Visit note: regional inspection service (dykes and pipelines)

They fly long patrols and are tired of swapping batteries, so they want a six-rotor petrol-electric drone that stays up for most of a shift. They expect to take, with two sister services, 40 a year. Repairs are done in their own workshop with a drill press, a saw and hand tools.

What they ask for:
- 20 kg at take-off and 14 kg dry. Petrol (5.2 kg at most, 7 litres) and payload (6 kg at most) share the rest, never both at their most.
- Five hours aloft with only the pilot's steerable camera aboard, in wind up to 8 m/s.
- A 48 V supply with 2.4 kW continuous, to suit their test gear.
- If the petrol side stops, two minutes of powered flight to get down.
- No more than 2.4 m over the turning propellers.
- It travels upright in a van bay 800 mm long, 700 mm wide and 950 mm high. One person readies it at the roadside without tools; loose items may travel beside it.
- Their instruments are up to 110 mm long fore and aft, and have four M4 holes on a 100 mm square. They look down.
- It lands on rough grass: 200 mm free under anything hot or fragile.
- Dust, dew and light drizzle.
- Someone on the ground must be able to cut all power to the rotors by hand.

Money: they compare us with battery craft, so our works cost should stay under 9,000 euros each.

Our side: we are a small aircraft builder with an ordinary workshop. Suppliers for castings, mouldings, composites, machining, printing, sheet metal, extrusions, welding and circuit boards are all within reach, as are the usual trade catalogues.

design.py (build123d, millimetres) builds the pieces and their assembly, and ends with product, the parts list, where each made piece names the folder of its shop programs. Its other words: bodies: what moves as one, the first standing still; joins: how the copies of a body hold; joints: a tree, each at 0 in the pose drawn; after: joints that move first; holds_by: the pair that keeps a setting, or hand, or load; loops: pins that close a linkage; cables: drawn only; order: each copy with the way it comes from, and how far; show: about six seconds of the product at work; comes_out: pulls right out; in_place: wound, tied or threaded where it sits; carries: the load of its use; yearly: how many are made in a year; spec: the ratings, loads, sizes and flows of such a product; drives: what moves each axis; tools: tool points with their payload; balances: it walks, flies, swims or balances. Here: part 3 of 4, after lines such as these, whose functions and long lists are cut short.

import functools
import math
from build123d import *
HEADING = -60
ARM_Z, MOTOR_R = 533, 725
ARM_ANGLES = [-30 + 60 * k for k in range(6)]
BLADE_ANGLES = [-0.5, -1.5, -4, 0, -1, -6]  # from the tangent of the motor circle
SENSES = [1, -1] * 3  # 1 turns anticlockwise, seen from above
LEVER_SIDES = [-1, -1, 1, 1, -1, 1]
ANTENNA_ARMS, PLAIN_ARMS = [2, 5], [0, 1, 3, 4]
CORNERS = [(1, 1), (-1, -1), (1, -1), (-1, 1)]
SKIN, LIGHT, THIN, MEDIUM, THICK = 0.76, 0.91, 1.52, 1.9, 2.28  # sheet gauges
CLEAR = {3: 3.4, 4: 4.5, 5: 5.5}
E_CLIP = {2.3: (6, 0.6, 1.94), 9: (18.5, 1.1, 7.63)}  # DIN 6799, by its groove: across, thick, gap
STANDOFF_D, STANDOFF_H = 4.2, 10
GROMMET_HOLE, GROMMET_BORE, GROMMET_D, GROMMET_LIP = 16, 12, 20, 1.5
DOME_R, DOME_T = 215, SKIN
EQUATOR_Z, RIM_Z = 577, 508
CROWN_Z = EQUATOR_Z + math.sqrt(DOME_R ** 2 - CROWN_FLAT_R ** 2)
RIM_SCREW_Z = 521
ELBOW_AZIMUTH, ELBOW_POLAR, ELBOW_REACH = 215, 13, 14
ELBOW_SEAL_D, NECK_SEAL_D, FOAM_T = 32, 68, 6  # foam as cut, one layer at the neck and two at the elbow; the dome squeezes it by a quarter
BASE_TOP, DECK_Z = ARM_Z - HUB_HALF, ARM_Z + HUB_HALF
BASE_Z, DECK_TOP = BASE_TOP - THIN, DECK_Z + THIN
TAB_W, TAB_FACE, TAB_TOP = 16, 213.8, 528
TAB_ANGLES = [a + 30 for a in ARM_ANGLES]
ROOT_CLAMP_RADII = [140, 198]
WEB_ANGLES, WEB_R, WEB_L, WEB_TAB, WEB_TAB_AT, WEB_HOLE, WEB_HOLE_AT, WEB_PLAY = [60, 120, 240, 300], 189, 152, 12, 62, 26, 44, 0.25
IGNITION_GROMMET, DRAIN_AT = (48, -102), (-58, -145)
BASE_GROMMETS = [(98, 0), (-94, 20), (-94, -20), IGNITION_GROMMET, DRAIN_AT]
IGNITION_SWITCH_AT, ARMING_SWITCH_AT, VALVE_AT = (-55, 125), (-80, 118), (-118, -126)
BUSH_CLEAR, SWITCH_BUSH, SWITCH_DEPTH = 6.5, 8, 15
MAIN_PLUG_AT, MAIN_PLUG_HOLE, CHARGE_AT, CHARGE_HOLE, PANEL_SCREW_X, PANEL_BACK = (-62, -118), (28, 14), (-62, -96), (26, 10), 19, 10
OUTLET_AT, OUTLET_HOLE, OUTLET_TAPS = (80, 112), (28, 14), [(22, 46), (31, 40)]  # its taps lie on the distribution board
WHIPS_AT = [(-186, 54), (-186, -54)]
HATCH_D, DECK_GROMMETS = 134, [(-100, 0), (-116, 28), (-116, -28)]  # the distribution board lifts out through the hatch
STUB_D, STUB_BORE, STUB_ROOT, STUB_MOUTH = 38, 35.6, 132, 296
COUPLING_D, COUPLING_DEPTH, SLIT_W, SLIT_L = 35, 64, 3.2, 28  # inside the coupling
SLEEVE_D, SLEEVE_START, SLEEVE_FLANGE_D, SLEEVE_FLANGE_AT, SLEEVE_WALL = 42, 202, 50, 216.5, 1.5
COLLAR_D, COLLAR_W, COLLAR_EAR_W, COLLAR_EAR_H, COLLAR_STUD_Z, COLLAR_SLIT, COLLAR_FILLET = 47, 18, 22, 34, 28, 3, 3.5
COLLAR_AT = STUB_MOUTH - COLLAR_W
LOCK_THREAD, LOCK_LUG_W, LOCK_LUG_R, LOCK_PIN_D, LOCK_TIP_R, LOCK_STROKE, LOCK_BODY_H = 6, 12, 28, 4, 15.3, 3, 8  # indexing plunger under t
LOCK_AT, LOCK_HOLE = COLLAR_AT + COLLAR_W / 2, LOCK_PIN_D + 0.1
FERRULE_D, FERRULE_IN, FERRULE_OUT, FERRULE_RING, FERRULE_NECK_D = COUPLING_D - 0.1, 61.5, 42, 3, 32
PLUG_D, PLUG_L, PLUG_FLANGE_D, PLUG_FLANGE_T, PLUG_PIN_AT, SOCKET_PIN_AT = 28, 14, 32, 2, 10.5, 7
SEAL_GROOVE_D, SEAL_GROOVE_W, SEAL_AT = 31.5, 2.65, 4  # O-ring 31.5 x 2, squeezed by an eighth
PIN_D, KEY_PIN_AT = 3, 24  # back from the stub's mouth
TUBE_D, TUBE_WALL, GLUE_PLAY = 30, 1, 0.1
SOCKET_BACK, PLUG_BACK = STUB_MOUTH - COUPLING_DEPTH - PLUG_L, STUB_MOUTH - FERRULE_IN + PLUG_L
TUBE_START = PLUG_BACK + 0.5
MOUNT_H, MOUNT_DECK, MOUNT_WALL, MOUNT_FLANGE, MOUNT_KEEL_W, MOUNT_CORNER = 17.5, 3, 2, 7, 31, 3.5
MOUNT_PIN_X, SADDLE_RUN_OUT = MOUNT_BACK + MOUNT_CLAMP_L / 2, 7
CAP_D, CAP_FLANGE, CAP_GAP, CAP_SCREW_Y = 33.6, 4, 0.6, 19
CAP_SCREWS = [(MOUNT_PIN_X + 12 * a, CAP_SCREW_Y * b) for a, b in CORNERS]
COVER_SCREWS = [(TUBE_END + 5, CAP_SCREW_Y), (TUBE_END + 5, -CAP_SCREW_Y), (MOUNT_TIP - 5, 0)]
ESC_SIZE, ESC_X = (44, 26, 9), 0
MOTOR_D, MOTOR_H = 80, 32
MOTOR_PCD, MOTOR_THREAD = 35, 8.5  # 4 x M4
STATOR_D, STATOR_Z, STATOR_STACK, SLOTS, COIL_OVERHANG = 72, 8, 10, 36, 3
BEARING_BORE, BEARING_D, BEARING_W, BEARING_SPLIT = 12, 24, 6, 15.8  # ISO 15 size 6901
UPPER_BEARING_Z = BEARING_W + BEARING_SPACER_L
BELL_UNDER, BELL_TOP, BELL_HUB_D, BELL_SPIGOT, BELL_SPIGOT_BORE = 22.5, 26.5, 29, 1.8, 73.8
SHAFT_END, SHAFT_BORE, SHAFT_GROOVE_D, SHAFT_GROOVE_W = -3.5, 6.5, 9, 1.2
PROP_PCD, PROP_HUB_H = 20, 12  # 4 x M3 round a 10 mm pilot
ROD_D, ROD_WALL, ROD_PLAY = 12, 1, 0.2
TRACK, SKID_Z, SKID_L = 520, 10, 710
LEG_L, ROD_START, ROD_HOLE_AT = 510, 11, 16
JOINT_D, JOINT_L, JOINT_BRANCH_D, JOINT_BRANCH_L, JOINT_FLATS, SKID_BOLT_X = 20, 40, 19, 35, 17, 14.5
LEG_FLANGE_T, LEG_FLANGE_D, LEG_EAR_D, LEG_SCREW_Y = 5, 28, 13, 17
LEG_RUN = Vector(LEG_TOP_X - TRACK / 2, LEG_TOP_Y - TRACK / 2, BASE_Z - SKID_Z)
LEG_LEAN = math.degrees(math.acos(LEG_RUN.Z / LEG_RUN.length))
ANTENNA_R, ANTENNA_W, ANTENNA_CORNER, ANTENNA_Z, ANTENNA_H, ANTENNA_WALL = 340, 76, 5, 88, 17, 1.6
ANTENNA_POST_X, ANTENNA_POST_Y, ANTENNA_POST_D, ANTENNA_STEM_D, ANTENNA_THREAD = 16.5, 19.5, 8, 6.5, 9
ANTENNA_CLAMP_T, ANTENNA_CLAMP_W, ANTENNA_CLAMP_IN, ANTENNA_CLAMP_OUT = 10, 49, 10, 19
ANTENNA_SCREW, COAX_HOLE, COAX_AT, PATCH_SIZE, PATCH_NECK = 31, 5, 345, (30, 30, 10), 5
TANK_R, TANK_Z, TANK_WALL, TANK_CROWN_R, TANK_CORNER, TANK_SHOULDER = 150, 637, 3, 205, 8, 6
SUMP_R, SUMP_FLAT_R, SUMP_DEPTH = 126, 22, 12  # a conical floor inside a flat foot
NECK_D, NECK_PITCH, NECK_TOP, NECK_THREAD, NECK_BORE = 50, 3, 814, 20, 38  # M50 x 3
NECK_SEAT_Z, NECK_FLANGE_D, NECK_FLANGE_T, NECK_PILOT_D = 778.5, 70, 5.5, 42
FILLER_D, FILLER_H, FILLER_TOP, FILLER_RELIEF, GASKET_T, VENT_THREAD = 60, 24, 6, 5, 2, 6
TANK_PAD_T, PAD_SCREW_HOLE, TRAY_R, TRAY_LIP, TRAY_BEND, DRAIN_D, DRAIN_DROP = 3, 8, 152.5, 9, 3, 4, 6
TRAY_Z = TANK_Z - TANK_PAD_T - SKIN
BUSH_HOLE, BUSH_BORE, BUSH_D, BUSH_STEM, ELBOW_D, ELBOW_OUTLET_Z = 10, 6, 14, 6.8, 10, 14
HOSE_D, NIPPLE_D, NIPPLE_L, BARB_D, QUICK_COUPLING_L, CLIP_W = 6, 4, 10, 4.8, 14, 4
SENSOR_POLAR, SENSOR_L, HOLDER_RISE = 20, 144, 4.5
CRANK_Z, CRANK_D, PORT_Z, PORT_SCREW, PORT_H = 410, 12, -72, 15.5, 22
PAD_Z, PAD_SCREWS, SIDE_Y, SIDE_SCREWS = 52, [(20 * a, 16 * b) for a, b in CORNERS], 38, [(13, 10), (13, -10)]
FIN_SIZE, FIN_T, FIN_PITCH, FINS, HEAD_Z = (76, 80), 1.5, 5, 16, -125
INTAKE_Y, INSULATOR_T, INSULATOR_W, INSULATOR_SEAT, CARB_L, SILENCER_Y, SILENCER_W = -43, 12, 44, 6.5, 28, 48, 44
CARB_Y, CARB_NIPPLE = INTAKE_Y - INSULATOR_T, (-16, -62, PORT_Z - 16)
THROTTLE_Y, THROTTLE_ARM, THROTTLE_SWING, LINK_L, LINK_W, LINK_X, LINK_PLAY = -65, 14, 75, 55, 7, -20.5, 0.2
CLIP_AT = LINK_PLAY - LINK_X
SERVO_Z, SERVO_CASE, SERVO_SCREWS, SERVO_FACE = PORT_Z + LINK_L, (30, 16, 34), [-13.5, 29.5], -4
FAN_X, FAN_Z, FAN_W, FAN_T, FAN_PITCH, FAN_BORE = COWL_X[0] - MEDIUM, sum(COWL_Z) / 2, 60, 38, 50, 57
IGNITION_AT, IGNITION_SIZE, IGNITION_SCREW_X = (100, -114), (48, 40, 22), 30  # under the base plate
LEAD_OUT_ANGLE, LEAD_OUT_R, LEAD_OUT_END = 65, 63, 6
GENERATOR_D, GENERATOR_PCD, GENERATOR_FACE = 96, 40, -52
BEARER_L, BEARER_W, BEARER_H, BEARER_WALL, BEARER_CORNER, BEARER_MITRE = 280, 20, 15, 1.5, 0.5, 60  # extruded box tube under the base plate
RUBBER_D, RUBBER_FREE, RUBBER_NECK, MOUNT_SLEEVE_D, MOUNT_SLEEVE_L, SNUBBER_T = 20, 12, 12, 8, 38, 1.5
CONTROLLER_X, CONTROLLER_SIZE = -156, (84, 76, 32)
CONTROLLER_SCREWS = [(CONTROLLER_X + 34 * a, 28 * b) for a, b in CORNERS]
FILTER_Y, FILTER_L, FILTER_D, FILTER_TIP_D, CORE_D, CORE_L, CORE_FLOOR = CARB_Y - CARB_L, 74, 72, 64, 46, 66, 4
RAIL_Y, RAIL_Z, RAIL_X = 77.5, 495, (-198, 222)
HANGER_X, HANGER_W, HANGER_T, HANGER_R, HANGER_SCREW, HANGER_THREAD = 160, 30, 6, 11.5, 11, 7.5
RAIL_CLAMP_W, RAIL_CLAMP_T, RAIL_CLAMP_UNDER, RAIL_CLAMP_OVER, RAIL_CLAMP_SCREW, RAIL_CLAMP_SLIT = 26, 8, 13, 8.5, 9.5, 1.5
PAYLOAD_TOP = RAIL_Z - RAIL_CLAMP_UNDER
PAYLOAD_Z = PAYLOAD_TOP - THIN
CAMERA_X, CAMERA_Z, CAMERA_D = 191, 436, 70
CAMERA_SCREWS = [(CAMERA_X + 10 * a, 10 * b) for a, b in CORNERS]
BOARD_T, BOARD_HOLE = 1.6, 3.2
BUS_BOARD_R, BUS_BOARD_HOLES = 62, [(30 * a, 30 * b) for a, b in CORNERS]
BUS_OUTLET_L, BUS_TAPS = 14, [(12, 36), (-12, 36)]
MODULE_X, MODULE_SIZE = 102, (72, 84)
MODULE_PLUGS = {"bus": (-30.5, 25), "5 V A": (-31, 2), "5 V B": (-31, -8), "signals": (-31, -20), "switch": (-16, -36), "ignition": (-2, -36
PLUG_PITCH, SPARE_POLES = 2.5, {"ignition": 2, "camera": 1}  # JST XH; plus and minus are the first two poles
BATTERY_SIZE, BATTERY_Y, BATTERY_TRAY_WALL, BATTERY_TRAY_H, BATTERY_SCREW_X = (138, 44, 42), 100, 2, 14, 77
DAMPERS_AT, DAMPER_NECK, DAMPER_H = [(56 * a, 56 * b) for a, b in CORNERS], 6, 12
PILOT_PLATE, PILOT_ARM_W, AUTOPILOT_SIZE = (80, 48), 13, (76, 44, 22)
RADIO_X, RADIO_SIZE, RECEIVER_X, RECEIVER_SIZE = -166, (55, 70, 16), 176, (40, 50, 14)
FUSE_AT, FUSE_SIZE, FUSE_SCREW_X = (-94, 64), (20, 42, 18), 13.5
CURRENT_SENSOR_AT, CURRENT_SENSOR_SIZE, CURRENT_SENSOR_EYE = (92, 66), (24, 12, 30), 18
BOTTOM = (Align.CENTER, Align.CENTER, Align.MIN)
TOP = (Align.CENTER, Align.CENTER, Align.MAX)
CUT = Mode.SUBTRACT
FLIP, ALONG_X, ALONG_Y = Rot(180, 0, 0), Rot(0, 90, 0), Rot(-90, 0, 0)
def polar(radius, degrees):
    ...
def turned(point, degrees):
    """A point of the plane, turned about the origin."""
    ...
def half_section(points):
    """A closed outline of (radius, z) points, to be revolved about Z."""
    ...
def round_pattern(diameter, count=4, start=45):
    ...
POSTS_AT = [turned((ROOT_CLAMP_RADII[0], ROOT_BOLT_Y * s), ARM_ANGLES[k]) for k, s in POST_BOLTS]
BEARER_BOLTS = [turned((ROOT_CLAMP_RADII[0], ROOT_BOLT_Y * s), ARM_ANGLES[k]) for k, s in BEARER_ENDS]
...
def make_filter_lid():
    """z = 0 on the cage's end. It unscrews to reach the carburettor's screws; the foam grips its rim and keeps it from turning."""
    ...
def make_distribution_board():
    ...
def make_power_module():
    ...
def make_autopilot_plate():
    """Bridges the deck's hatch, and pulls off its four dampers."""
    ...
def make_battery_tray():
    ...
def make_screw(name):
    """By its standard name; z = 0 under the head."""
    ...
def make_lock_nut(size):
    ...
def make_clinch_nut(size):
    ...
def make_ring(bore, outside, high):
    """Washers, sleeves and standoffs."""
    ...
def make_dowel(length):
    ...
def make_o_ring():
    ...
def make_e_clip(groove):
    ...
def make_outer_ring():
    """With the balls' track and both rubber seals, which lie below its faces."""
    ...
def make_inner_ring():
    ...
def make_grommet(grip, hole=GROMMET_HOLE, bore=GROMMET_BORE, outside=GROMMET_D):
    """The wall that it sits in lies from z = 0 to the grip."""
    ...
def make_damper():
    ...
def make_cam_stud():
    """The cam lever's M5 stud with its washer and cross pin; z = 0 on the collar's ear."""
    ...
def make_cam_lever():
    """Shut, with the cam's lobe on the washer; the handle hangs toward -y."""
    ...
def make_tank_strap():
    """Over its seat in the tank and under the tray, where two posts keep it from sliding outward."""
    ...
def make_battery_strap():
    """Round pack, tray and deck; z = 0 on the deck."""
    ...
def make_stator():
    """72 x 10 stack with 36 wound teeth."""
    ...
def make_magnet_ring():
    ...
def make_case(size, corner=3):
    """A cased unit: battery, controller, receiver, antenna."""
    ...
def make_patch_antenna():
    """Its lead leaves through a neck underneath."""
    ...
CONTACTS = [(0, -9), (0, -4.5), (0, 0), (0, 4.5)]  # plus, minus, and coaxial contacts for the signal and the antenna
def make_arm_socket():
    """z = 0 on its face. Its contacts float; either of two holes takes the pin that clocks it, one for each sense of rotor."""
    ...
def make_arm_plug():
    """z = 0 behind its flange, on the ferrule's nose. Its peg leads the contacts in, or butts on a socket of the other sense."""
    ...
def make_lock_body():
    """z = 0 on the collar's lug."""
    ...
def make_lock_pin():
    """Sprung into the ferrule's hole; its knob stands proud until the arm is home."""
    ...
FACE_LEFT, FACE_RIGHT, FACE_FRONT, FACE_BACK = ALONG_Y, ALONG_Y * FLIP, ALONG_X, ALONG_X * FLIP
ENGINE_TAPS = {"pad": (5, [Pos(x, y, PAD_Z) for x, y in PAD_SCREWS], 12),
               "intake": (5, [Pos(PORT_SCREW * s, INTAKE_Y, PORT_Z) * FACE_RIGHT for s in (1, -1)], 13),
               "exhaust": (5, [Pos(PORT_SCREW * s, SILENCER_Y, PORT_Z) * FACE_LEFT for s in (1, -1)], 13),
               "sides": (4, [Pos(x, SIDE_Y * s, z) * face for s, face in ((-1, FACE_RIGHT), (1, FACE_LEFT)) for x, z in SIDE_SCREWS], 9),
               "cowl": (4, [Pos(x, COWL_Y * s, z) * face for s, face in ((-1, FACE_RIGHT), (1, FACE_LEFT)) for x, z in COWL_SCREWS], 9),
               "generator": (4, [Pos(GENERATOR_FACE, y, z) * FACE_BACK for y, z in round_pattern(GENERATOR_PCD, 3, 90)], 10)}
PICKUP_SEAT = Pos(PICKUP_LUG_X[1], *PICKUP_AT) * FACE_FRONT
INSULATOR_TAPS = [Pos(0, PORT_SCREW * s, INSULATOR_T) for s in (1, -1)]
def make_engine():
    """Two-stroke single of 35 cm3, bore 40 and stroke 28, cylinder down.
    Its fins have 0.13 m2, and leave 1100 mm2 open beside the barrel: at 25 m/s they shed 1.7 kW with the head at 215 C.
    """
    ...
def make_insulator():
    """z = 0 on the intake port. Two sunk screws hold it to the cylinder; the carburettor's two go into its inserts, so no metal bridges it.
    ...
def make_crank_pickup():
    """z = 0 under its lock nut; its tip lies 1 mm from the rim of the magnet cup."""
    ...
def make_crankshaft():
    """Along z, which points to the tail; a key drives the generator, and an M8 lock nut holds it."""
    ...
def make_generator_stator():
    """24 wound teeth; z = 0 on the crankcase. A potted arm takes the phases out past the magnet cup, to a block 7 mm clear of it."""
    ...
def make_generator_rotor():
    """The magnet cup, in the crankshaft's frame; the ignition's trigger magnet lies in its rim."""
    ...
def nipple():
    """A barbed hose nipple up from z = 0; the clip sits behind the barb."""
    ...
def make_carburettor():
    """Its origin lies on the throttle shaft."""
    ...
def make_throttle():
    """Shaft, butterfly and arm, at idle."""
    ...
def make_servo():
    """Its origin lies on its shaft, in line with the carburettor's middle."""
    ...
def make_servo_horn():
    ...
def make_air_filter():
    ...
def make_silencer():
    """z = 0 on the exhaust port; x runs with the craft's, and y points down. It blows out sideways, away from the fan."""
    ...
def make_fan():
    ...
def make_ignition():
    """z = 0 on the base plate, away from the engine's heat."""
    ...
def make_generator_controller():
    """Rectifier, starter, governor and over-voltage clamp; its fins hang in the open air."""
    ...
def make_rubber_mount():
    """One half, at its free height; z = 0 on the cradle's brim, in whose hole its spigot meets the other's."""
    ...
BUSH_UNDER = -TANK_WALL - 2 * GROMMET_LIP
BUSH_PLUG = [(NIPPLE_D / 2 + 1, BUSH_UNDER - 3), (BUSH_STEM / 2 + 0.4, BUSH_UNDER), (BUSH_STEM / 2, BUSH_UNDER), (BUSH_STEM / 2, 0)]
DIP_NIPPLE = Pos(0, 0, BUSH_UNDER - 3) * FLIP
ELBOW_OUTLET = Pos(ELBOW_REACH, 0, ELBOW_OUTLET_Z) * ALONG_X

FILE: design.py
def make_fuel_elbow():
    """z = 0 on its bush in the tank, which its stem squeezes and its barb hooks under. The outlet along +x is the coupling's self-sealing socket."""
    with BuildPart() as elbow:
        revolve(half_section([(0, BUSH_UNDER - 3), *BUSH_PLUG, (ELBOW_D / 2, 0), (ELBOW_D / 2, 20), (0, 20)]), Axis.Z)
        with BuildSketch(Plane.XY.offset(10)):
            RegularPolygon(6, 6, major_radius=False, rotation=30)
        extrude(amount=8)
        with Locations(DIP_NIPPLE):
            add(nipple())
        with Locations(ELBOW_OUTLET):
            Cylinder(3.5, ELBOW_REACH, align=TOP)
            Cylinder(NIPPLE_D / 2, 6, align=TOP, mode=CUT)
            Cylinder(1.25, ELBOW_REACH, align=TOP, mode=CUT)
        with Locations((0, 0, ELBOW_OUTLET_Z + 1.5)):
            Cylinder(1.25, 40, align=TOP, mode=CUT)
    return elbow.part


def make_hose_coupling():
    """z = 0 on the elbow's outlet. Both halves shut when they are parted, so the dome comes off with no fuel open."""
    with BuildPart() as coupling:
        Cylinder(NIPPLE_D / 2, 6, align=TOP)
        Cylinder(4.5, QUICK_COUPLING_L - 5, align=BOTTOM)
        with BuildSketch(Plane.XY.offset(QUICK_COUPLING_L)):
            RegularPolygon(4, 6, major_radius=False)
        extrude(amount=-5)
        Hole(1.25)
        with Locations((0, 0, QUICK_COUPLING_L)):
            add(nipple())
    return coupling.part


def make_hose_clip():
    """A spring band with two ears; z = 0 at the root of its nipple."""
    with BuildPart() as clip:
        with BuildSketch(Plane.XY.offset(1)):
            Circle(HOSE_D / 2 + 0.6)
            with Locations(Rot(0, 0, 160), Rot(0, 0, 200)):
                Rectangle(HOSE_D, 0.6, align=(Align.MIN, Align.CENTER))
            Circle(HOSE_D / 2, mode=CUT)
        extrude(amount=CLIP_W)
    return clip.part


def make_hose_holder():
    """z = 0 on the dome; the hose runs along x."""
    with BuildPart() as holder:
        with Locations(Pos(0, 0, HOLDER_RISE) * ALONG_X):
            Cylinder(HOSE_D / 2 + 1.2, 5)
        Box(12, 12, 2)
        with Locations(Pos(0, 0, HOLDER_RISE) * ALONG_X):
            Cylinder(HOSE_D / 2 + 0.2, 12, mode=CUT)
        with Locations((0, 0, -DOME_R)):
            Sphere(DOME_R, rotation=(90, 0, 0), mode=CUT)
    return holder.part


PICKUP_H = 20


def make_fuel_pickup():
    with BuildPart() as pickup:
        Cylinder(8, PICKUP_H, align=BOTTOM)
        chamfer(pickup.edges().filter_by(GeomType.CIRCLE), 2)
        with Locations((0, 0, PICKUP_H)):
            add(nipple())
    return pickup.part


VALVE_DROP = 14
VALVE_NIPPLES = [Pos(9 * s, 0, -VALVE_DROP) * Rot(0, 90 * s, 0) for s in (-1, 1)]


def make_fuel_valve():
    """Hangs under the base plate, barbs along x."""
    with BuildPart() as valve:
        Cylinder(8, 22, align=TOP)
        with Locations(VALVE_NIPPLES):
            Cylinder(HOSE_D / 2, 4, align=TOP)
            add(nipple())
        with Locations((0, 0, -22)):
            Box(24, 4, 8, align=TOP)
        Cylinder(5 / 2, 8, align=TOP, mode=CUT)
    return valve.part


def make_vent_valve():
    """z = 0 under the cap's top. It lets air in and vapour out, and its ball shuts it when the craft tips; the inside isn't drawn"""
    with BuildPart() as valve:
        Cylinder(VENT_THREAD / 2, FILLER_TOP, align=BOTTOM)
        with BuildSketch():
            RegularPolygon(6.5, 6, major_radius=False)
        extrude(amount=-4)
        Cylinder(6, 16, align=TOP)
        Hole(0.5)
    return valve.part


def make_level_sensor():
    """z = 0 on its bush in the tank; the probe reaches into the sump."""
    with BuildPart() as sensor:
        revolve(half_section([(0, -SENSOR_L), (BUSH_PLUG[0][0], -SENSOR_L), *BUSH_PLUG, (8, 0), (8, 4), (7, 5), (0, 5)]), Axis.Z)
    return sensor.part


def make_drain_elbow():
    """z = 0 under the tray; the outlet points along +x."""
    outlet = Pos(6, 0, -DRAIN_DROP) * ALONG_X
    with BuildPart() as elbow:
        Cylinder(10, 1.5, align=TOP)
        Cylinder(4, DRAIN_DROP + 3.5, align=TOP)
        with Locations(outlet):
            Cylinder(HOSE_D / 2, 6, align=TOP)
            Cylinder(1.25, 6, align=TOP, mode=CUT)
            add(nipple())
        Cylinder(DRAIN_D / 2, DRAIN_DROP + 1.5, align=TOP, mode=CUT)
    return elbow.part


def make_ignition_switch():
    """z = 0 behind the panel; its M6 bush passes through."""
    with BuildPart() as switch:
        Cylinder(3, SWITCH_BUSH, align=BOTTOM)
        Box(13, 8, 10, align=TOP)
        Box(10, 0.8, SWITCH_DEPTH, align=TOP)
        Cylinder(1.5, SWITCH_BUSH + 10, align=BOTTOM)
    return switch.part


def make_arming_button():
    """z = 0 behind the panel; its M6 bush passes through."""
    with BuildPart() as button:
        Cylinder(3, SWITCH_BUSH, align=BOTTOM)
        Cylinder(5, 10, align=TOP)
        Box(6, 0.6, SWITCH_DEPTH, align=TOP)
        Cylinder(2, SWITCH_BUSH + 4, align=BOTTOM)
    return button.part


def panel_socket(hole, under):
    """z = 0 under the base plate; its plug or cap hangs so far down."""
    with BuildPart() as socket:
        with BuildSketch():
            RectangleRounded(2 * PANEL_SCREW_X + 8, hole[1] + 4, 3)
            with GridLocations(2 * PANEL_SCREW_X, 0, 2, 1):
                Circle(CLEAR[3] / 2, mode=CUT)
        extrude(amount=-3)
        with BuildSketch(Plane.XY.offset(-under)):
            RectangleRounded(hole[0] - 0.8, hole[1] - 0.8, 1)
        extrude(amount=under + PANEL_BACK)
    return socket.part


def make_main_plug():
    """Generator, batteries and bus each have a pole, and only the plug's loop joins them."""
    return panel_socket(MAIN_PLUG_HOLE, 24)


def make_charge_socket():
    return panel_socket(CHARGE_HOLE, 9)


def make_power_outlet():
    """Gives other gear 49 A at 48 V, on the ground with the arms off."""
    return panel_socket(OUTLET_HOLE, 9)


def make_current_sensor():
    """The battery's lead passes through its eye, along y."""
    case = make_case(CURRENT_SENSOR_SIZE)
    with BuildPart() as sensor:
        add(case)
        with Locations(Pos(0, 0, CURRENT_SENSOR_EYE) * ALONG_Y):
            Cylinder(4, CURRENT_SENSOR_SIZE[1], mode=CUT)
    return sensor.part


def make_fuse():
    """In its covered holder, with a foot on each side."""
    case = make_case(FUSE_SIZE)
    with BuildPart() as fuse:
        with BuildSketch():
            SlotCenterToCenter(2 * FUSE_SCREW_X, 8)
            with GridLocations(2 * FUSE_SCREW_X, 0, 2, 1):
                Circle(CLEAR[3] / 2, mode=CUT)
        extrude(amount=3)
        add(case)
    return fuse.part


def make_whip():
    """z = 0 under the base plate; its M6 jack passes up through it."""
    with BuildPart() as whip:
        revolve(half_section([(0, 9), (3, 9), (3, 0), (5, 0), (5, -28), (3.5, -105), (2, -108), (0, -108)]), Axis.Z)
    return whip.part


def make_panel_nut():
    with BuildPart() as nut:
        with BuildSketch():
            RegularPolygon(5, 6, major_radius=False)
        extrude(amount=3.2)
        Hole(3)
    return nut.part


CAMERA_TOP = PAYLOAD_Z - CAMERA_Z


def make_camera_base():
    with BuildPart() as base:
        with Locations((0, 0, CAMERA_TOP)):
            Cylinder(19, 8, align=TOP)
            with Locations(*[(x - CAMERA_X, y) for x, y in CAMERA_SCREWS]):
                Cylinder(3 / 2, 7, align=TOP, mode=CUT)
        with Locations((0, 0, CAMERA_TOP - 8)):
            Cylinder(6.05, 4, align=BOTTOM, mode=CUT)
    return base.part


def make_camera_yoke():
    with BuildPart() as yoke:
        Sphere(CAMERA_D / 2)
        with Locations((0, 0, 20)):
            Box(CAMERA_D, 40, CAMERA_D, align=TOP, mode=CUT)
        with Locations((0, 0, CAMERA_TOP - 8.1)):
            Cylinder(16, 10, align=TOP)
            Cylinder(6, 4, align=BOTTOM)
        with BuildPart(mode=CUT):
            Sphere(CAMERA_D / 2 - 1.5)
            Box(CAMERA_D, 40, CAMERA_D, mode=Mode.INTERSECT)
        with Locations(ALONG_Y):
            Cylinder(5.05, 52, mode=CUT)
    return yoke.part


def make_camera_ball():
    """Its lens looks down."""
    with BuildPart() as ball:
        Sphere(CAMERA_D / 2 - 2)
        Box(CAMERA_D, 39.6, CAMERA_D, mode=Mode.INTERSECT)
        with Locations(ALONG_Y):
            Cylinder(5, 51)
        with Locations((0, 0, -29)):
            Cylinder(13, 10, align=TOP, mode=CUT)
    return ball.part


# ================================================================ places
CRAFT = Rot(0, 0, HEADING)
ARMS = [CRAFT * Rot(0, 0, a) * Pos(0, 0, ARM_Z) for a in ARM_ANGLES]
MOTORS = [arm * Pos(MOTOR_R, 0, 0) for arm in ARMS]
ROTORS = [motor * Rot(0, 0, 90 + a) for motor, a in zip(MOTORS, BLADE_ANGLES)]
STANDS = [ARMS[k] * Pos(ANTENNA_R, 0, 0) for k in ANTENNA_ARMS]
LEVERS = [arm * Pos(COLLAR_AT + COLLAR_W / 2, 0, COLLAR_STUD_Z) * Rot(0, 0, 90 + 90 * s) * Rot(90, 0, 0) for arm, s in zip(ARMS, LEVER_SIDES)]
UPRIGHT = Location(Plane.YZ)  # a flat piece stood across an arm or a rail: its z along x, its y up
TABS = [CRAFT * Rot(0, 0, a) * Pos(0, 0, RIM_SCREW_Z) * ALONG_X for a in TAB_ANGLES]
FEET = [CRAFT * Rot(0, 0, 90 - 90 * a) * Pos(TRACK / 2, TRACK / 2 * a * b, SKID_Z) for a, b in CORNERS]
LEGS = [foot * joint_branches(a * b)[0] for foot, (a, b) in zip(FEET, CORNERS)]
BRANCHES = [foot * joint_branches(a * b)[1] for foot, (a, b) in zip(FEET, CORNERS)]
LEG_TOPS = [leg * Pos(0, 0, LEG_RUN.length) * Rot(0, LEG_LEAN, 0) for leg in LEGS]
FRAME_BOLTS = [*[place * Pos(0, 0, ROD_START + ROD_HOLE_AT) * FACE_RIGHT for place in BRANCHES],
               *[foot * Pos(SKID_BOLT_X, 0, 0) * (FACE_LEFT if a * b > 0 else FACE_RIGHT) for foot, (a, b) in zip(FEET, CORNERS)],
               *[leg * Pos(0, 0, ROD_START + z) * ALONG_Y for z in LEG_HOLES for leg in LEGS]]
ENGINE = CRAFT * Pos(0, 0, CRANK_Z)
CRANK = ENGINE * Location(Plane((0, 0, 0), x_dir=(0, 0, 1), z_dir=(-1, 0, 0)))
IDLE = polar(1, 180 + THROTTLE_SWING / 2)  # where both throttle arms point, in y and z
THROTTLE, HORN = [ENGINE * Location(Plane((0, THROTTLE_Y, z), x_dir=(0, *IDLE), z_dir=(-1, 0, 0))) for z in (PORT_Z, SERVO_Z)]
LINK = ENGINE * Location(Plane((LINK_X, THROTTLE_Y + THROTTLE_ARM * IDLE[0], PORT_Z + LINK_L / 2 + THROTTLE_ARM * IDLE[1]), x_dir=(0, 0, 1), z_dir=(1, 0, 0)))
INTAKE = ENGINE * Pos(0, FILTER_Y, PORT_Z) * FACE_RIGHT
ELBOW = CRAFT * Pos(0, 0, EQUATOR_Z) * ON_SPHERE * Pos(0, 0, TANK_CROWN_R + GROMMET_LIP)
ELBOW_SEALS = [CRAFT * Pos(0, 0, EQUATOR_Z) * TO_ELBOW_HOLE * Pos(0, 0, z) for z in (DOME_R - DOME_T - FOAM_T, TANK_CROWN_R - FOAM_T / 4)]
SENSOR = CRAFT * Pos(0, 0, EQUATOR_Z) * TO_SENSOR * Pos(0, 0, TANK_CROWN_R + GROMMET_LIP)
INSULATOR = ENGINE * Pos(0, INTAKE_Y, PORT_Z) * FACE_RIGHT
FAN_SEATS = [ENGINE * Pos(FAN_X, y, z) * FACE_BACK for y, z in FAN_SCREWS]
LOCKS = [arm * Pos(LOCK_AT, 0, -LOCK_LUG_R) * FLIP for arm in ARMS]
CODINGS = [ALONG_X * Rot(0, 0, 90 - 90 * sense) for sense in SENSES]  # plug and socket of a clockwise arm are turned half round
BRIM_TOP, SNUBBER_TOP = CRANK_Z + CRADLE_TOP, BASE_Z - BEARER_WALL - MOUNT_SLEEVE_L
FUEL_PICKUP, VALVE = CRAFT * Pos(0, 0, TANK_Z - SUMP_DEPTH + TANK_WALL), CRAFT * Pos(*VALVE_AT, BASE_Z)
DRAIN = CRAFT * Pos(0, 0, TRAY_Z - SUMP_DEPTH) * Rot(0, 0, math.degrees(math.atan2(DRAIN_AT[1], DRAIN_AT[0])))

NIPPLES = [FUEL_PICKUP * Pos(0, 0, PICKUP_H), ELBOW * DIP_NIPPLE, ELBOW * ELBOW_OUTLET * Pos(0, 0, QUICK_COUPLING_L), *[VALVE * n for n in VALVE_NIPPLES],
           ENGINE * Pos(CARB_NIPPLE) * FACE_BACK * Rot(0, 0, 180)]
HOSE_WAY = [(ELBOW_AZIMUTH - min(max(a - 34, 0) * 0.7, 26), a) for a in range(34, 91, 8)]  # azimuth and polar angle on the dome


def on_dome(azimuth, polar_angle, radius):
    z, r = polar(radius, polar_angle)
    return (*polar(r, azimuth), EQUATOR_Z + z)


def holder_place(k):
    """On the dome, midway between two of the hose's bends."""
    centre = Vector(0, 0, EQUATOR_Z)
    a, b = [Vector(on_dome(*bend, DOME_R)) - centre for bend in HOSE_WAY[k:k + 2]]
    normal = (a + b).normalized()
    return CRAFT * Location(Plane(centre + normal * DOME_R, x_dir=b - a, z_dir=normal))


HOLDERS = [holder_place(k) for k in (3, 6)]
CAMERA = CRAFT * Pos(CAMERA_X, 0, CAMERA_Z)
FILLER_Z = NECK_TOP + GASKET_T - FILLER_RECESS
BUS_BOARD_Z, MODULE_Z, PILOT_Z = BASE_Z + STANDOFF_H, DECK_Z + STANDOFF_H, DECK_TOP + DAMPER_H

SCREWS = {"Frame bolt": "ISO4762 M3x22", "Leg screw": "ISO4762 M4x16", "Root bolt": "ISO4762 M3x55", "Deck screw": "ISO7380 M4x10",
          "Tray screw": "ISO7380 M3x8", "Rim screw": "ISO7380 M3x6", "Cap screw": "ISO4762 M3x10", "Cover screw": "ISO7380 M3x6",
          "Motor screw": "ISO7380 M4x10", "Propeller screw": "ISO7380 M3x20", "Rail stop screw": "ISO4762 M3x20", "Main plug screw": "ISO7380 M3x10",
          "Jaw screw": "ISO4762 M3x16", "Antenna plate screw": "ISO7380 M3x8", "Antenna cover screw": "TAPPING 2.9x9.5",
          "Hanger screw": "ISO7380 M3x8", "Rail clamp screw": "ISO4762 M3x22", "Camera screw": "ISO7380 M3x6",
          "Bearer bolt": "ISO4762 M3x60", "Rubber mount screw": "ISO7380 M5x50", "Engine screw": "ISO4762 M5x12", "Port screw": "ISO4762 M5x55",
          "Insulator screw": "ISO4762 M5x16", "Carburettor screw": "ISO4762 M5x40", "Cowl screw": "ISO7380 M4x8", "Charge socket screw": "ISO7380 M3x10",
          "Bracket screw": "ISO4762 M4x10", "Ignition screw": "ISO7380 M3x8", "Fan screw": "ISO4762 M4x50", "Generator screw": "ISO4762 M4x25",
          "Servo screw": "ISO7380 M3x10", "Controller screw": "ISO7380 M4x8", "Valve screw": "ISO7380 M5x8",
          "Board screw": "ISO7380 M3x6", "Deck fitting screw": "ISO7380 M3x8", "Outlet screw": "ISO7380 M3x10"}


def screw(name):
    return make_screw(SCREWS[name])


def level(spots, z, turn=Location(), frames=(CRAFT,)):
    """Places at one height, in each of the frames."""
    return [frame * Pos(x, y, z) * turn for frame in frames for x, y in spots]


def outward(radius, turn=ALONG_X):
    """One place on each arm's axis."""
    return [arm * Pos(radius, 0, 0) * turn for arm in ARMS]


def on_engine(taps, grip):
    """Where the screws' heads lie over a set of the engine's tapped holes."""
    return [ENGINE * tap * Pos(0, 0, grip) for tap in ENGINE_TAPS[taps][1]]


def copies(piece, places):
    return [place * piece for place in places]


MIDDLE = [(0, 0)]
if __name__ == "__main__":
    standoff = make_ring(3, STANDOFF_D, STANDOFF_H)
    assembly = Compound(children=[
        CRAFT * Pos(0, 0, BASE_Z) * make_base_plate(),  # Base plate-1
        CRAFT * Pos(0, 0, DECK_Z) * make_deck_plate(),  # Deck plate-1
        CRAFT * Pos(0, 0, EQUATOR_Z) * make_dome(),  # Dome-1
        *copies(make_clinch_nut(3), [tab * Pos(0, 0, TAB_FACE - THIN) * FLIP for tab in TABS]),  # Rim nut
        *copies(screw("Rim screw"), [tab * Pos(0, 0, DOME_R) for tab in TABS]),  # Rim screw
        *copies(make_root_clamp(), [p for turn in (UPRIGHT, FLIP * UPRIGHT) for r in ROOT_CLAMP_RADII for p in outward(r, turn)]),  # Root clamp
        *copies(make_dowel(8), level(ROOT_DOWELS[:6], BASE_Z)),  # Stub dowel
        *copies(make_dowel(5), level(ROOT_DOWELS[6:], BASE_Z)),  # Clamp dowel
        *copies(screw("Root bolt"), level(NUT_BOLTS, DECK_TOP) + level(POSTS_AT, BASE_Z, FLIP)),  # Root bolt
        *copies(make_lock_nut(3), level(NUT_BOLTS, BASE_Z, FLIP)),  # Root nut
        *copies(make_hub_spacer(), level(SPACERS_AT, BASE_TOP)),  # Hub spacer
        *copies(make_hub_web(), [CRAFT * Rot(0, 0, a) * Pos(WEB_R - THIN / 2, 0, ARM_Z) * UPRIGHT for a in WEB_ANGLES]),  # Hub web
        *copies(screw("Deck screw"), level(SPACERS_AT, DECK_TOP)),  # Deck screw
        *copies(make_grommet(THIN), level(BASE_GROMMETS, BASE_Z) + level(DECK_GROMMETS, DECK_Z)),  # Cable grommet
        CRAFT * Pos(0, 0, DECK_Z) * make_grommet(THIN, HATCH_D, HATCH_D - 3, HATCH_D + 6),  # Hatch edging-1
        CRAFT * Pos(0, 0, CROWN_Z - DOME_T - FOAM_T) * make_neck_seal(),  # Neck seal-1
        *copies(make_elbow_seal(), ELBOW_SEALS),  # Elbow seal

        *copies(make_corner_joint_left(), FEET[:2]),  # Corner joint left
        *copies(make_corner_joint_right(), FEET[2:]),  # Corner joint right
        *copies(make_cross_rod(), [place * Pos(0, 0, ROD_START) for place in BRANCHES[:2]]),  # Cross rod
        *copies(make_skid(), level([(-SKID_L / 2, TRACK / 2 * s) for s in (1, -1)], SKID_Z, ALONG_X)),  # Skid
        *copies(make_leg(), [leg * Pos(0, 0, ROD_START) for leg in LEGS]),  # Leg
        *copies(make_leg_socket(), LEG_TOPS),  # Leg socket
        *copies(screw("Frame bolt"), [place * FLIP * Pos(0, 0, JOINT_FLATS / 2) for place in FRAME_BOLTS]),  # Frame bolt
        *copies(make_lock_nut(3), [place * Pos(0, 0, JOINT_FLATS / 2) for place in FRAME_BOLTS]),  # Frame nut
        *copies(screw("Leg screw"), level(SPACERS_AT, BASE_Z - LEG_FLANGE_T, FLIP)),  # Leg screw

        *copies(make_arm_stub(), outward(STUB_MOUTH)),  # Arm stub
        *copies(make_stub_sleeve(), outward(SLEEVE_START)),  # Stub sleeve
        *copies(make_arm_socket(), [arm * Pos(STUB_MOUTH - COUPLING_DEPTH, 0, 0) * turn for arm, turn in zip(ARMS, CODINGS)]),  # Arm socket
        *copies(make_dowel(6), outward(STUB_MOUTH - COUPLING_DEPTH - SOCKET_PIN_AT, Pos(0, 0, 0.1 - STUB_D / 2))),  # Socket pin
        *copies(make_clamp_collar(), outward(COLLAR_AT, UPRIGHT)),  # Clamp collar
        *copies(make_cam_stud(), level(MIDDLE, COLLAR_EAR_W / 2, frames=LEVERS)),  # Cam stud
        *copies(make_cam_lever(), level(MIDDLE, COLLAR_EAR_W / 2, frames=LEVERS)),  # Cam lever
        *copies(make_lock_nut(5), [lever * FLIP * Pos(0, 0, COLLAR_EAR_W / 2) for lever in LEVERS]),  # Lever nut
        *copies(make_lock_body(), LOCKS),  # Lock body
        *copies(make_lock_pin(), LOCKS),  # Lock pin
        *copies(make_ferrule(), outward(STUB_MOUTH)),  # Ferrule
        *copies(make_o_ring(), outward(STUB_MOUTH - FERRULE_IN + SEAL_AT + SEAL_GROOVE_W / 2)),  # Coupling seal
        *copies(make_arm_plug(), [arm * Pos(STUB_MOUTH - FERRULE_IN, 0, 0) * turn for arm, turn in zip(ARMS, CODINGS)]),  # Arm plug
        *copies(make_dowel(6), outward(STUB_MOUTH - FERRULE_IN + PLUG_PIN_AT, Pos(0, 0, 0.3 - FERRULE_D / 2))),  # Plug pin
        *copies(make_dowel(6), outward(STUB_MOUTH - KEY_PIN_AT, Pos(0, 0, STUB_D / 2 - 6.2))),  # Key pin
        *copies(make_arm_tube(), [outward(TUBE_START)[k] for k in PLAIN_ARMS]),  # Arm tube
        *copies(make_antenna_tube(), [outward(TUBE_START)[k] for k in ANTENNA_ARMS]),  # Antenna tube
        *copies(make_grommet(TUBE_WALL + 0.4, COAX_HOLE, 2.4, 7), level([(COAX_AT - ANTENNA_R, 0)], -TUBE_D / 2, frames=STANDS)),  # Antenna grommet

        *copies(make_motor_mount(), MOTORS),  # Motor mount
        *copies(make_dowel(5), level([(MOUNT_PIN_X, 0)], -MOUNT_H, frames=MOTORS)),  # Mount dowel
        *copies(make_mount_cap(), MOTORS),  # Mount cap
        *copies(screw("Cap screw"), level(CAP_SCREWS, CAP_GAP + CAP_FLANGE, frames=MOTORS)),  # Cap screw
        *copies(make_mount_cover(), level(MIDDLE, -MOUNT_H - LIGHT, frames=MOTORS)),  # Mount cover
        *copies(screw("Cover screw"), level(COVER_SCREWS, -MOUNT_H - LIGHT, FLIP, MOTORS)),  # Cover screw
        *copies(make_case(ESC_SIZE), level([(ESC_X, 0)], -MOUNT_H, frames=MOTORS)),  # Speed controller
        *copies(make_motor_base(), MOTORS),  # Motor base
        *copies(screw("Motor screw"), level(round_pattern(MOTOR_PCD), -MOUNT_DECK, FLIP, MOTORS)),  # Motor screw
        *copies(make_stator(), MOTORS),  # Stator
        *copies(make_outer_ring(), [m * Pos(0, 0, z) for m in MOTORS for z in (UPPER_BEARING_Z, 0)]),  # Bearing outer ring
        *copies(make_inner_ring(), [m * Pos(0, 0, z) for m in MOTORS for z in (UPPER_BEARING_Z, 0)]),  # Bearing inner ring
        *copies(make_bearing_spacer(), level(MIDDLE, BEARING_W, frames=MOTORS)),  # Bearing spacer
        *copies(make_ring(12.2, 15.5, BELL_UNDER - UPPER_BEARING_Z - BEARING_W), level(MIDDLE, UPPER_BEARING_Z + BEARING_W, frames=ROTORS)),  # Wave washer
        *copies(make_motor_shaft(), ROTORS),  # Motor shaft
        *copies(make_e_clip(SHAFT_GROOVE_D), level(MIDDLE, -E_CLIP[SHAFT_GROOVE_D][1], frames=ROTORS)),  # Shaft clip
        *copies(make_motor_bell(), ROTORS),  # Motor bell
        *copies(make_magnet_ring(), ROTORS),  # Magnet ring
        *copies(make_propeller_ccw(), level(MIDDLE, MOTOR_H, frames=ROTORS[0::2])),  # Propeller CCW
        *copies(make_propeller_cw(), level(MIDDLE, MOTOR_H, frames=ROTORS[1::2])),  # Propeller CW
        *copies(make_propeller_plate(), level(MIDDLE, MOTOR_H + PROP_HUB_H, frames=ROTORS)),  # Propeller plate
        *copies(screw("Propeller screw"), level(round_pattern(PROP_PCD), MOTOR_H + PROP_HUB_H + MEDIUM, frames=ROTORS)),  # Propeller screw

        *copies(make_antenna_saddle(), level([(ANTENNA_POST_X, 0)], 0, frames=STANDS)),  # Antenna saddle
        *copies(make_inner_antenna_saddle(), level([(-ANTENNA_POST_X, 0)], 0, frames=STANDS)),  # Inner antenna saddle
        *copies(make_antenna_jaw(), level([(ANTENNA_POST_X, 0)], 0, FLIP, STANDS)),  # Antenna jaw
        *copies(make_inner_antenna_jaw(), level([(-ANTENNA_POST_X, 0)], 0, FLIP, STANDS)),  # Inner antenna jaw
        *copies(make_antenna_post(), level(ANTENNA_POSTS, 0, frames=STANDS)),  # Antenna post
        *copies(screw("Jaw screw"), level(ANTENNA_POSTS, -ANTENNA_CLAMP_OUT, FLIP, STANDS)),  # Jaw screw
        *copies(make_antenna_plate(), level(MIDDLE, ANTENNA_Z, frames=STANDS)),  # Antenna plate
        *copies(screw("Antenna plate screw"), level(ANTENNA_POSTS, ANTENNA_Z + THIN, frames=STANDS)),  # Antenna plate screw
        *copies(make_patch_antenna(), level(MIDDLE, ANTENNA_Z + THIN, frames=STANDS)),  # Patch antenna
        *copies(make_antenna_cover(), level(MIDDLE, ANTENNA_Z + THIN, frames=STANDS)),  # Antenna cover
        *copies(screw("Antenna cover screw"), level(ANTENNA_SCREWS, ANTENNA_Z, FLIP, STANDS)),  # Antenna cover screw

        *copies(make_tank_post(), level(POSTS_AT, DECK_TOP)),  # Tank post
        CRAFT * Pos(0, 0, TRAY_Z + SKIN) * make_tank_tray(),  # Tank tray-1
        *copies(screw("Tray screw"), level(POSTS_AT, TRAY_Z + SKIN)),  # Tray screw
        DRAIN * make_drain_elbow(),  # Drain elbow-1
        CRAFT * Pos(0, 0, TANK_Z - TANK_PAD_T) * make_tank_pad(),  # Tank pad-1
        CRAFT * Pos(0, 0, TANK_Z) * make_fuel_tank(),  # Fuel tank-1
        CRAFT * Pos(0, 0, NECK_SEAT_Z) * make_filler_neck(),  # Filler neck-1
        *copies(make_tank_strap(), [CRAFT * Pos(0, 0, TANK_Z) * Rot(0, 0, a) for a in (0, 180)]),  # Tank strap
        CRAFT * Pos(0, 0, FILLER_Z) * make_filler_cap(),  # Filler cap-1
        CRAFT * Pos(0, 0, NECK_TOP - 0.4) * make_filler_gasket(),  # Filler gasket-1
        CRAFT * Pos(0, 0, FILLER_Z + FILLER_RECESS) * make_vent_valve(),  # Vent valve-1
        *copies(make_grommet(TANK_WALL, BUSH_HOLE, BUSH_BORE, BUSH_D), [place * Pos(0, 0, -GROMMET_LIP - TANK_WALL) for place in (ELBOW, SENSOR)]),  # Tank bush
        ELBOW * make_fuel_elbow(),  # Fuel elbow-1
        ELBOW * ELBOW_OUTLET * make_hose_coupling(),  # Hose coupling-1
        SENSOR * make_level_sensor(),  # Level sensor-1
        FUEL_PICKUP * make_fuel_pickup(),  # Fuel pickup-1
        VALVE * make_fuel_valve(),  # Fuel valve-1
        CRAFT * Pos(*VALVE_AT, BASE_TOP) * screw("Valve screw"),  # Valve screw-1
        *copies(make_hose_clip(), NIPPLES),  # Hose clip
        *copies(make_hose_holder(), HOLDERS),  # Hose holder

        *copies(make_engine_bearer(), level([(0, BEARER_Y), (0, -BEARER_Y)], BASE_Z)),  # Engine bearer
        *copies(screw("Bearer bolt"), level(BEARER_BOLTS, DECK_TOP)),  # Bearer bolt
        *copies(make_lock_nut(3), level(BEARER_BOLTS, BASE_Z - BEARER_WALL, FLIP)),  # Bearer nut
        ENGINE * make_engine_cradle(),  # Engine cradle-1
        *copies(make_rubber_mount(), level(MOUNTS_AT, BRIM_TOP) + level(MOUNTS_AT, BRIM_TOP - THICK, FLIP)),  # Rubber mount
        *copies(make_ring(5.3, MOUNT_SLEEVE_D, MOUNT_SLEEVE_L), level(MOUNTS_AT, SNUBBER_TOP)),  # Mount sleeve
        *copies(make_ring(5.3, RUBBER_D, SNUBBER_T), level(MOUNTS_AT, SNUBBER_TOP, FLIP)),  # Snubbing washer
        *copies(screw("Rubber mount screw"), level(MOUNTS_AT, BASE_TOP)),  # Rubber mount screw
        *copies(make_lock_nut(5), level(MOUNTS_AT, SNUBBER_TOP - SNUBBER_T, FLIP)),  # Rubber mount nut
        ENGINE * make_engine(),  # Engine-1
        *copies(screw("Engine screw"), level(PAD_SCREWS, CRANK_Z + PAD_Z + THICK)),  # Engine screw
        CRANK * make_crankshaft(),  # Crankshaft-1
        CRANK * Pos(0, 0, -GENERATOR_FACE) * make_generator_stator(),  # Generator stator-1
        *copies(screw("Generator screw"), level(round_pattern(GENERATOR_PCD, 3, 0), 16 - GENERATOR_FACE, frames=[CRANK])),  # Generator screw
        CRANK * make_generator_rotor(),  # Generator rotor-1
        CRANK * Pos(0, 0, 88) * make_lock_nut(8),  # Crank nut-1
        ENGINE * PICKUP_SEAT * make_crank_pickup(),  # Crank pick-up-1
        INSULATOR * make_insulator(),  # Intake insulator-1
        *copies(screw("Insulator screw"), on_engine("intake", INSULATOR_SEAT)),  # Insulator screw
        ENGINE * Pos(0, THROTTLE_Y, PORT_Z) * make_carburettor(),  # Carburettor-1
        *copies(screw("Carburettor screw"), [INSULATOR * tap * Pos(0, 0, CARB_L + CORE_FLOOR) for tap in INSULATOR_TAPS]),  # Carburettor screw
        THROTTLE * make_throttle(),  # Throttle-1
        INTAKE * make_filter_core(),  # Filter core-1
        INTAKE * Pos(0, 0, CORE_L) * make_filter_lid(),  # Filter lid-1
        INTAKE * make_air_filter(),  # Air filter-1
        ENGINE * Pos(0, SILENCER_Y, PORT_Z) * FACE_LEFT * make_silencer(),  # Silencer-1
        *copies(screw("Port screw"), on_engine("exhaust", SILENCER_W)),  # Port screw
        ENGINE * make_servo_bracket(),  # Servo bracket-1
        ENGINE * make_heat_shield(),  # Heat shield-1
        *copies(screw("Bracket screw"), on_engine("sides", THICK)),  # Bracket screw
        ENGINE * Pos(0, THROTTLE_Y, SERVO_Z) * make_servo(),  # Servo-1
        HORN * make_servo_horn(),  # Servo horn-1
        *copies(screw("Servo screw"), [ENGINE * Pos(SERVO_FACE - 2, THROTTLE_Y, SERVO_Z + z) * FACE_BACK for z in SERVO_SCREWS]),  # Servo screw
        *copies(make_lock_nut(3), [ENGINE * Pos(SERVO_FACE + THICK, THROTTLE_Y, SERVO_Z + z) * FACE_FRONT * Rot(0, 0, 90) for z in SERVO_SCREWS]),  # Servo nut
        LINK * make_throttle_link(),  # Throttle link-1
        *copies(make_e_clip(2.3), [arm * Pos(THROTTLE_ARM, 0, CLIP_AT + 0.02) for arm in (THROTTLE, HORN)]),  # Link clip
        ENGINE * make_cowl(),  # Cowl-1
        *copies(screw("Cowl screw"), on_engine("cowl", MEDIUM)),  # Cowl screw
        ENGINE * Pos(FAN_X, 0, FAN_Z) * FACE_BACK * make_fan(),  # Fan-1
        *copies(screw("Fan screw"), [seat * Pos(0, 0, FAN_T) for seat in FAN_SEATS]),  # Fan screw
        *copies(make_lock_nut(4), [seat * FLIP * Pos(0, 0, MEDIUM) for seat in FAN_SEATS]),  # Fan nut
        CRAFT * Pos(*IGNITION_AT, BASE_Z) * FLIP * make_ignition(),  # Ignition unit-1
        *copies(screw("Ignition screw"), level(IGNITION_SCREWS, BASE_Z - 3, FLIP)),  # Ignition screw
        *copies(make_clinch_nut(3), level(IGNITION_SCREWS, BASE_TOP)),  # Ignition nut
        CRAFT * Pos(CONTROLLER_X, 0, BASE_Z) * make_generator_controller(),  # Generator controller-1
        *copies(screw("Controller screw"), level(CONTROLLER_SCREWS, BASE_TOP)),  # Controller screw

        *copies(make_rail_hanger(), level(HANGERS_AT, RAIL_Z, UPRIGHT)),  # Rail hanger
        *copies(screw("Hanger screw"), level(HANGER_SCREWS, BASE_TOP)),  # Hanger screw
        *copies(make_grommet(HANGER_T, bore=ROD_D - 1, outside=GROMMET_D - 1.5), level(HANGERS_AT, RAIL_Z, ALONG_X * Pos(0, 0, -HANGER_T / 2))),  # Rail grommet
        *copies(make_payload_rail(), level([(RAIL_X[0], RAIL_Y * s) for s in (1, -1)], RAIL_Z, ALONG_X)),  # Payload rail
        *copies(make_rail_clamp(), level(RAIL_CLAMPS_AT + RAIL_STOPS_AT, RAIL_Z, UPRIGHT)),  # Rail clamp
        *copies(screw("Rail stop screw"), level([(x, y + RAIL_CLAMP_SCREW) for x, y in RAIL_STOPS_AT], PAYLOAD_TOP, FLIP)),  # Rail stop screw
        CRAFT * Pos(0, 0, PAYLOAD_Z) * make_payload_plate(),  # Payload plate-1
        *copies(screw("Rail clamp screw"), level(RAIL_CLAMP_SCREWS, PAYLOAD_Z, FLIP)),  # Rail clamp screw
        CAMERA * make_camera_base(),  # Camera base-1
        CAMERA * make_camera_yoke(),  # Camera yoke-1
        CAMERA * make_camera_ball(),  # Camera ball-1
        *copies(screw("Camera screw"), level(CAMERA_SCREWS, PAYLOAD_TOP)),  # Camera screw

        *copies(standoff, level(BUS_BOARD_HOLES, BASE_Z) + level(MODULE_STANDOFFS, DECK_Z)),  # Standoff
        CRAFT * Pos(0, 0, BUS_BOARD_Z) * make_distribution_board(),  # Distribution board-1
        CRAFT * Pos(MODULE_X, 0, MODULE_Z) * make_power_module(),  # Power module-1

        *copies(screw("Board screw"), level(BUS_BOARD_HOLES, BUS_BOARD_Z + BOARD_T) + level(MODULE_STANDOFFS, MODULE_Z + BOARD_T)),  # Board screw
        *copies(make_battery_tray(), level([(0, BATTERY_Y), (0, -BATTERY_Y)], DECK_TOP)),  # Battery tray
        *copies(make_clinch_nut(3), level(DECK_NUTS, DECK_Z, FLIP)),  # Deck nut
        *copies(screw("Deck fitting screw"), level(DECK_NUTS, DECK_TOP + 3)),  # Deck fitting screw
        *copies(make_case(BATTERY_SIZE), level([(0, BATTERY_Y), (0, -BATTERY_Y)], DECK_TOP + BATTERY_TRAY_WALL)),  # Battery
        *copies(make_battery_strap(), level([(0, BATTERY_Y), (0, -BATTERY_Y)], DECK_TOP)),  # Battery strap
        *copies(make_damper(), level(DAMPERS_AT, DECK_TOP)),  # Damper
        CRAFT * Pos(0, 0, PILOT_Z) * make_autopilot_plate(),  # Autopilot plate-1
        CRAFT * Pos(0, 0, PILOT_Z + THIN) * make_case(AUTOPILOT_SIZE),  # Flight controller-1
        CRAFT * Pos(RADIO_X, 0, DECK_TOP) * make_case(RADIO_SIZE),  # Radio-1
        CRAFT * Pos(RECEIVER_X, 0, DECK_TOP) * make_case(RECEIVER_SIZE),  # Satellite receiver-1
        *copies(make_whip(), level(WHIPS_AT, BASE_Z)),  # Radio whip
        *copies(make_panel_nut(), level(WHIPS_AT, BASE_TOP) + level([IGNITION_SWITCH_AT, ARMING_SWITCH_AT], BASE_Z, FLIP)),  # Panel nut
        CRAFT * Pos(*IGNITION_SWITCH_AT, BASE_TOP) * FLIP * make_ignition_switch(),  # Ignition switch-1
        CRAFT * Pos(*ARMING_SWITCH_AT, BASE_TOP) * FLIP * make_arming_button(),  # Arming button-1
        CRAFT * Pos(*MAIN_PLUG_AT, BASE_Z) * make_main_plug(),  # Main plug-1
        *copies(screw("Main plug screw"), level(PANEL_SCREWS[:2], BASE_Z - 3, FLIP)),  # Main plug screw
        *copies(make_lock_nut(3), level(PANEL_SCREWS[:2], BASE_TOP, Rot(0, 0, 90))),  # Main plug nut
        CRAFT * Pos(*CHARGE_AT, BASE_Z) * make_charge_socket(),  # Charge socket-1
        *copies(screw("Charge socket screw"), level(PANEL_SCREWS[2:4], BASE_Z - 3, FLIP)),  # Charge socket screw
        *copies(make_lock_nut(3), level(PANEL_SCREWS[2:4], BASE_TOP, Rot(0, 0, 90))),  # Charge socket nut
        CRAFT * Pos(*OUTLET_AT, BASE_Z) * make_power_outlet(),  # Power outlet-1
        *copies(screw("Outlet screw"), level(PANEL_SCREWS[4:], BASE_Z - 3, FLIP)),  # Outlet screw
        *copies(make_lock_nut(3), level(PANEL_SCREWS[4:], BASE_TOP, Rot(0, 0, 90))),  # Outlet nut
        CRAFT * Pos(*CURRENT_SENSOR_AT, DECK_TOP) * make_current_sensor(),  # Current sensor-1
        CRAFT * Pos(*FUSE_AT, DECK_TOP) * make_fuse(),  # Main fuse-1
    ])


# ================================================================ helpers for the product's lists
def names(piece, *numbers):
    return [f"{piece}-{n}" for n in numbers]


def run(piece, count, first=1):
    return names(piece, *range(first, first + count))


def share(piece, k, count=1):
    """The copies that belong to the k-th arm or stand."""
    return run(piece, count, k * count + 1)


def point(place, x=0, y=0, z=0):
    return [round(v, 3) for v in (place * Pos(x, y, z)).position]


def way(place, x=0, y=0, z=1):
    return [round(v, 6) for v in ((place * Pos(x, y, z)).position - place.position).normalized()]


def put(what, source=(0, 0, 1), travel=40):
    return {"put": [what] if isinstance(what, str) else what, "from": list(source), "travel": travel}


def from_below(what, rise, x, y):
    """Comes in under the hub from that side, and then up."""
    return {"put": [what], "path": [[0, 0, -rise], [round(250 * v, 2) for v in way(CRAFT, x, y, 0)]]}


def first(*what):
    return {"put": list(what)}


def group(name, *steps):
    return {"group": name, "steps": list(steps)}


def lead(d, colour, *corners, frame=CRAFT, body="frame"):
    """A cable along straight runs, its corners rounded to four diameters where there is room."""
    spots = [Vector(point(frame, *c)) for c in corners]
    runs = [b - a for a, b in zip(spots, spots[1:])]
    through = [(spots[0], runs[0])]
    for k, (before, after) in enumerate(zip(runs, runs[1:])):
        room = min(before.length * (0.48 if k else 0.95), after.length * (0.48 if k < len(runs) - 2 else 0.95))
        cut = min(max(4 * d * math.tan(math.radians(before.get_angle(after)) / 2), 4 * d), room)
        through += [(spots[k + 1] - before.normalized() * cut, before), (spots[k + 1] + after.normalized() * cut, after)]
    through.append((spots[-1], runs[-1]))
    return {"d": d, "finish": colour, "through": [[body, [round(v, 2) for v in p], [round(v, 4) for v in t.normalized()]] for p, t in through]}


def pair(*corners, frame=CRAFT, d=1.4, red_side=1):
    """A red and a black lead, the red one toward +y or -y: 1.4 mm across for 0.22 mm2, 2 mm for 0.75 mm2."""
    spots, gap = [Vector(c) for c in corners], Vector(1, -red_side, red_side) * 0.4 * d
    ends = [(spots[0] - spots[1]).normalized(), (spots[-1] - spots[-2]).normalized()]
    shifts = [gap - ends[0] * gap.dot(ends[0]), *[gap] * (len(spots) - 2), gap - ends[1] * gap.dot(ends[1])]
    return [lead(d, colour, *[tuple(p + shift * s) for p, shift in zip(spots, shifts)], frame=frame) for colour, s in ((RED, -1), (BLACK, 1))]


def off(place, *reaches):
    """Points along a place's z, in the craft's frame."""
    return [tuple((CRAFT.inverse() * place * Pos(0, 0, z)).position) for z in reaches]


def on_arm(k, x, y=0, z=0):
    """A point of an arm's frame in the craft's."""
    return (*turned((x, y), ARM_ANGLES[k]), ARM_Z + z)


UP, DOWN = (0, 0, 1), (0, 0, -1)
NOSE, TAIL, LEFT, RIGHT = way(CRAFT, 1, 0, 0), way(CRAFT, -1, 0, 0), way(CRAFT, 0, 1, 0), way(CRAFT, 0, -1, 0)
RED, BLACK, WHITE, BLUE, HOSE = "red rubber", "black rubber", "white plastic", "blue rubber", "#b9cc3f plastic"
BUS_TOP, MODULE_TOP, PANEL_TOP = BUS_BOARD_Z + BOARD_T, MODULE_Z + BOARD_T, BASE_Z + PANEL_BACK
OUTLET_POLES = [(OUTLET_AT[0] + 6 * s, OUTLET_AT[1] - OUTLET_HOLE[1] / 2 + 0.4, BASE_TOP + 4.5) for s in (-1, 1)]  # on the side of its back
SENSED_Z, IGNITION_FACE, PLUG_CAP_Z = DECK_TOP + CURRENT_SENSOR_EYE, IGNITION_AT[0] - IGNITION_SIZE[0] / 2, CRANK_Z + HEAD_Z - 24


def from_module(plug, height):
    """A cable's first two corners: amid the used poles of one of the power module's plugs, and straight above them."""
    x, y = MODULE_PLUGS[plug]
    x -= SPARE_POLES.get(plug, 0) * PLUG_PITCH / 2
    return [(MODULE_X + x, y, z) for z in (MODULE_TOP, height)]


def tube_of(k):
    return f"Antenna tube-{ANTENNA_ARMS.index(k) + 1}" if k in ANTENNA_ARMS else f"Arm tube-{PLAIN_ARMS.index(k) + 1}"


def arm_copies(k):
    """All that comes off with an arm and doesn't turn."""
    stand = [copy for piece, count in STAND_PIECES.items() for copy in share(piece, ANTENNA_ARMS.index(k), count)] if k in ANTENNA_ARMS else []
    return [tube_of(k), *[copy for piece, count in ARM_PIECES.items() for copy in share(piece, k, count)], *stand]


def arm_cables(k):
    """From the hub to the coupling's socket, and from its plug to the speed controller and the motor."""
    side, slot, arm = (1 if 0 < ARM_ANGLES[k] < 180 else -1), polar(28, ARM_ANGLES[k])[0], f"arm {k + 1}"
    outlet, esc, contacts = BUS_TOP + 2.6 - ARM_Z, MOTOR_R + ESC_X - ESC_SIZE[0] / 2, [y * SENSES[k] for _, y in CONTACTS]
    out = [lead(3.4, colour, (BUS_BOARD_R - BUS_OUTLET_L, pin, outlet), (88, pin, outlet), (120, y, sag), (180, y, sag), (200, y, 0), (SOCKET_BACK, y, 0), frame=ARMS[k])
           for colour, pin, y, sag in zip((RED, BLACK), (-2.5, 2.5), contacts, (-8, -2))]
    out.append(lead(2, WHITE, (slot, 22 * side, 580), (slot, 46 * side, 580), (slot, 46 * side, 543), on_arm(k, 100, 0, 8), on_arm(k, 128, 0, 3),
                    on_arm(k, 200), on_arm(k, SOCKET_BACK)))
    out += [lead(d, colour, (PLUG_BACK, y, 0), (esc - 40, y, 0), (esc - 13, y, -12), (esc, y, -12), frame=ARMS[k], body=arm)
            for d, colour, y in zip((3.4, 3.4, 2), (RED, BLACK, WHITE), contacts)]
    out += [lead(3, BLUE, (esc - MOTOR_R, y, -11), (-29.5, y, -11), (-29.5, y, STATOR_Z - COIL_OVERHANG), frame=MOTORS[k], body=arm)
            for y in (v * SENSES[k] for v in (3.2, 6.4, 9.6))]
    return out


def coax(k, jack):
    """From a patch antenna in a drip loop round its arm and into it, through the coupling and over the deck to the receiver."""
    y, rise = CONTACTS[3][1] * SENSES[k], math.copysign(60, jack)
    return [lead(2.2, BLACK, (ANTENNA_R, 0, ANTENNA_Z + THIN - PATCH_NECK), (ANTENNA_R, 0, 72), (ANTENNA_R, -28, 56), (ANTENNA_R, -28, -34), (COAX_AT, 0, -34),
                 (COAX_AT, 0, -4), (COAX_AT - 30, y, -4), (PLUG_BACK + 20, y, 0), (PLUG_BACK, y, 0), frame=ARMS[k], body=f"arm {k + 1}"),
            lead(2.2, BLACK, on_arm(k, SOCKET_BACK, y), on_arm(k, 120, y, 3), (-8, rise, 540), (-8, rise, 620), (RECEIVER_X, jack, 620),
                 (RECEIVER_X, jack, DECK_TOP + RECEIVER_SIZE[2]))]


def phase_lead(n):
    """From the stator's block, 12 mm outside the magnet cup, to the controller's side."""
    z, y = turned((LEAD_OUT_R, 6.5 * (n - 1)), LEAD_OUT_ANGLE)
    x, top = CONTROLLER_X + 20 - 10 * n, BASE_Z - CRANK_Z - 18
    return lead(5, BLUE, (GENERATOR_FACE - LEAD_OUT_END, y, z), (x, y, z), (x, 60, top), (x, CONTROLLER_SIZE[1] / 2, top), frame=ENGINE)
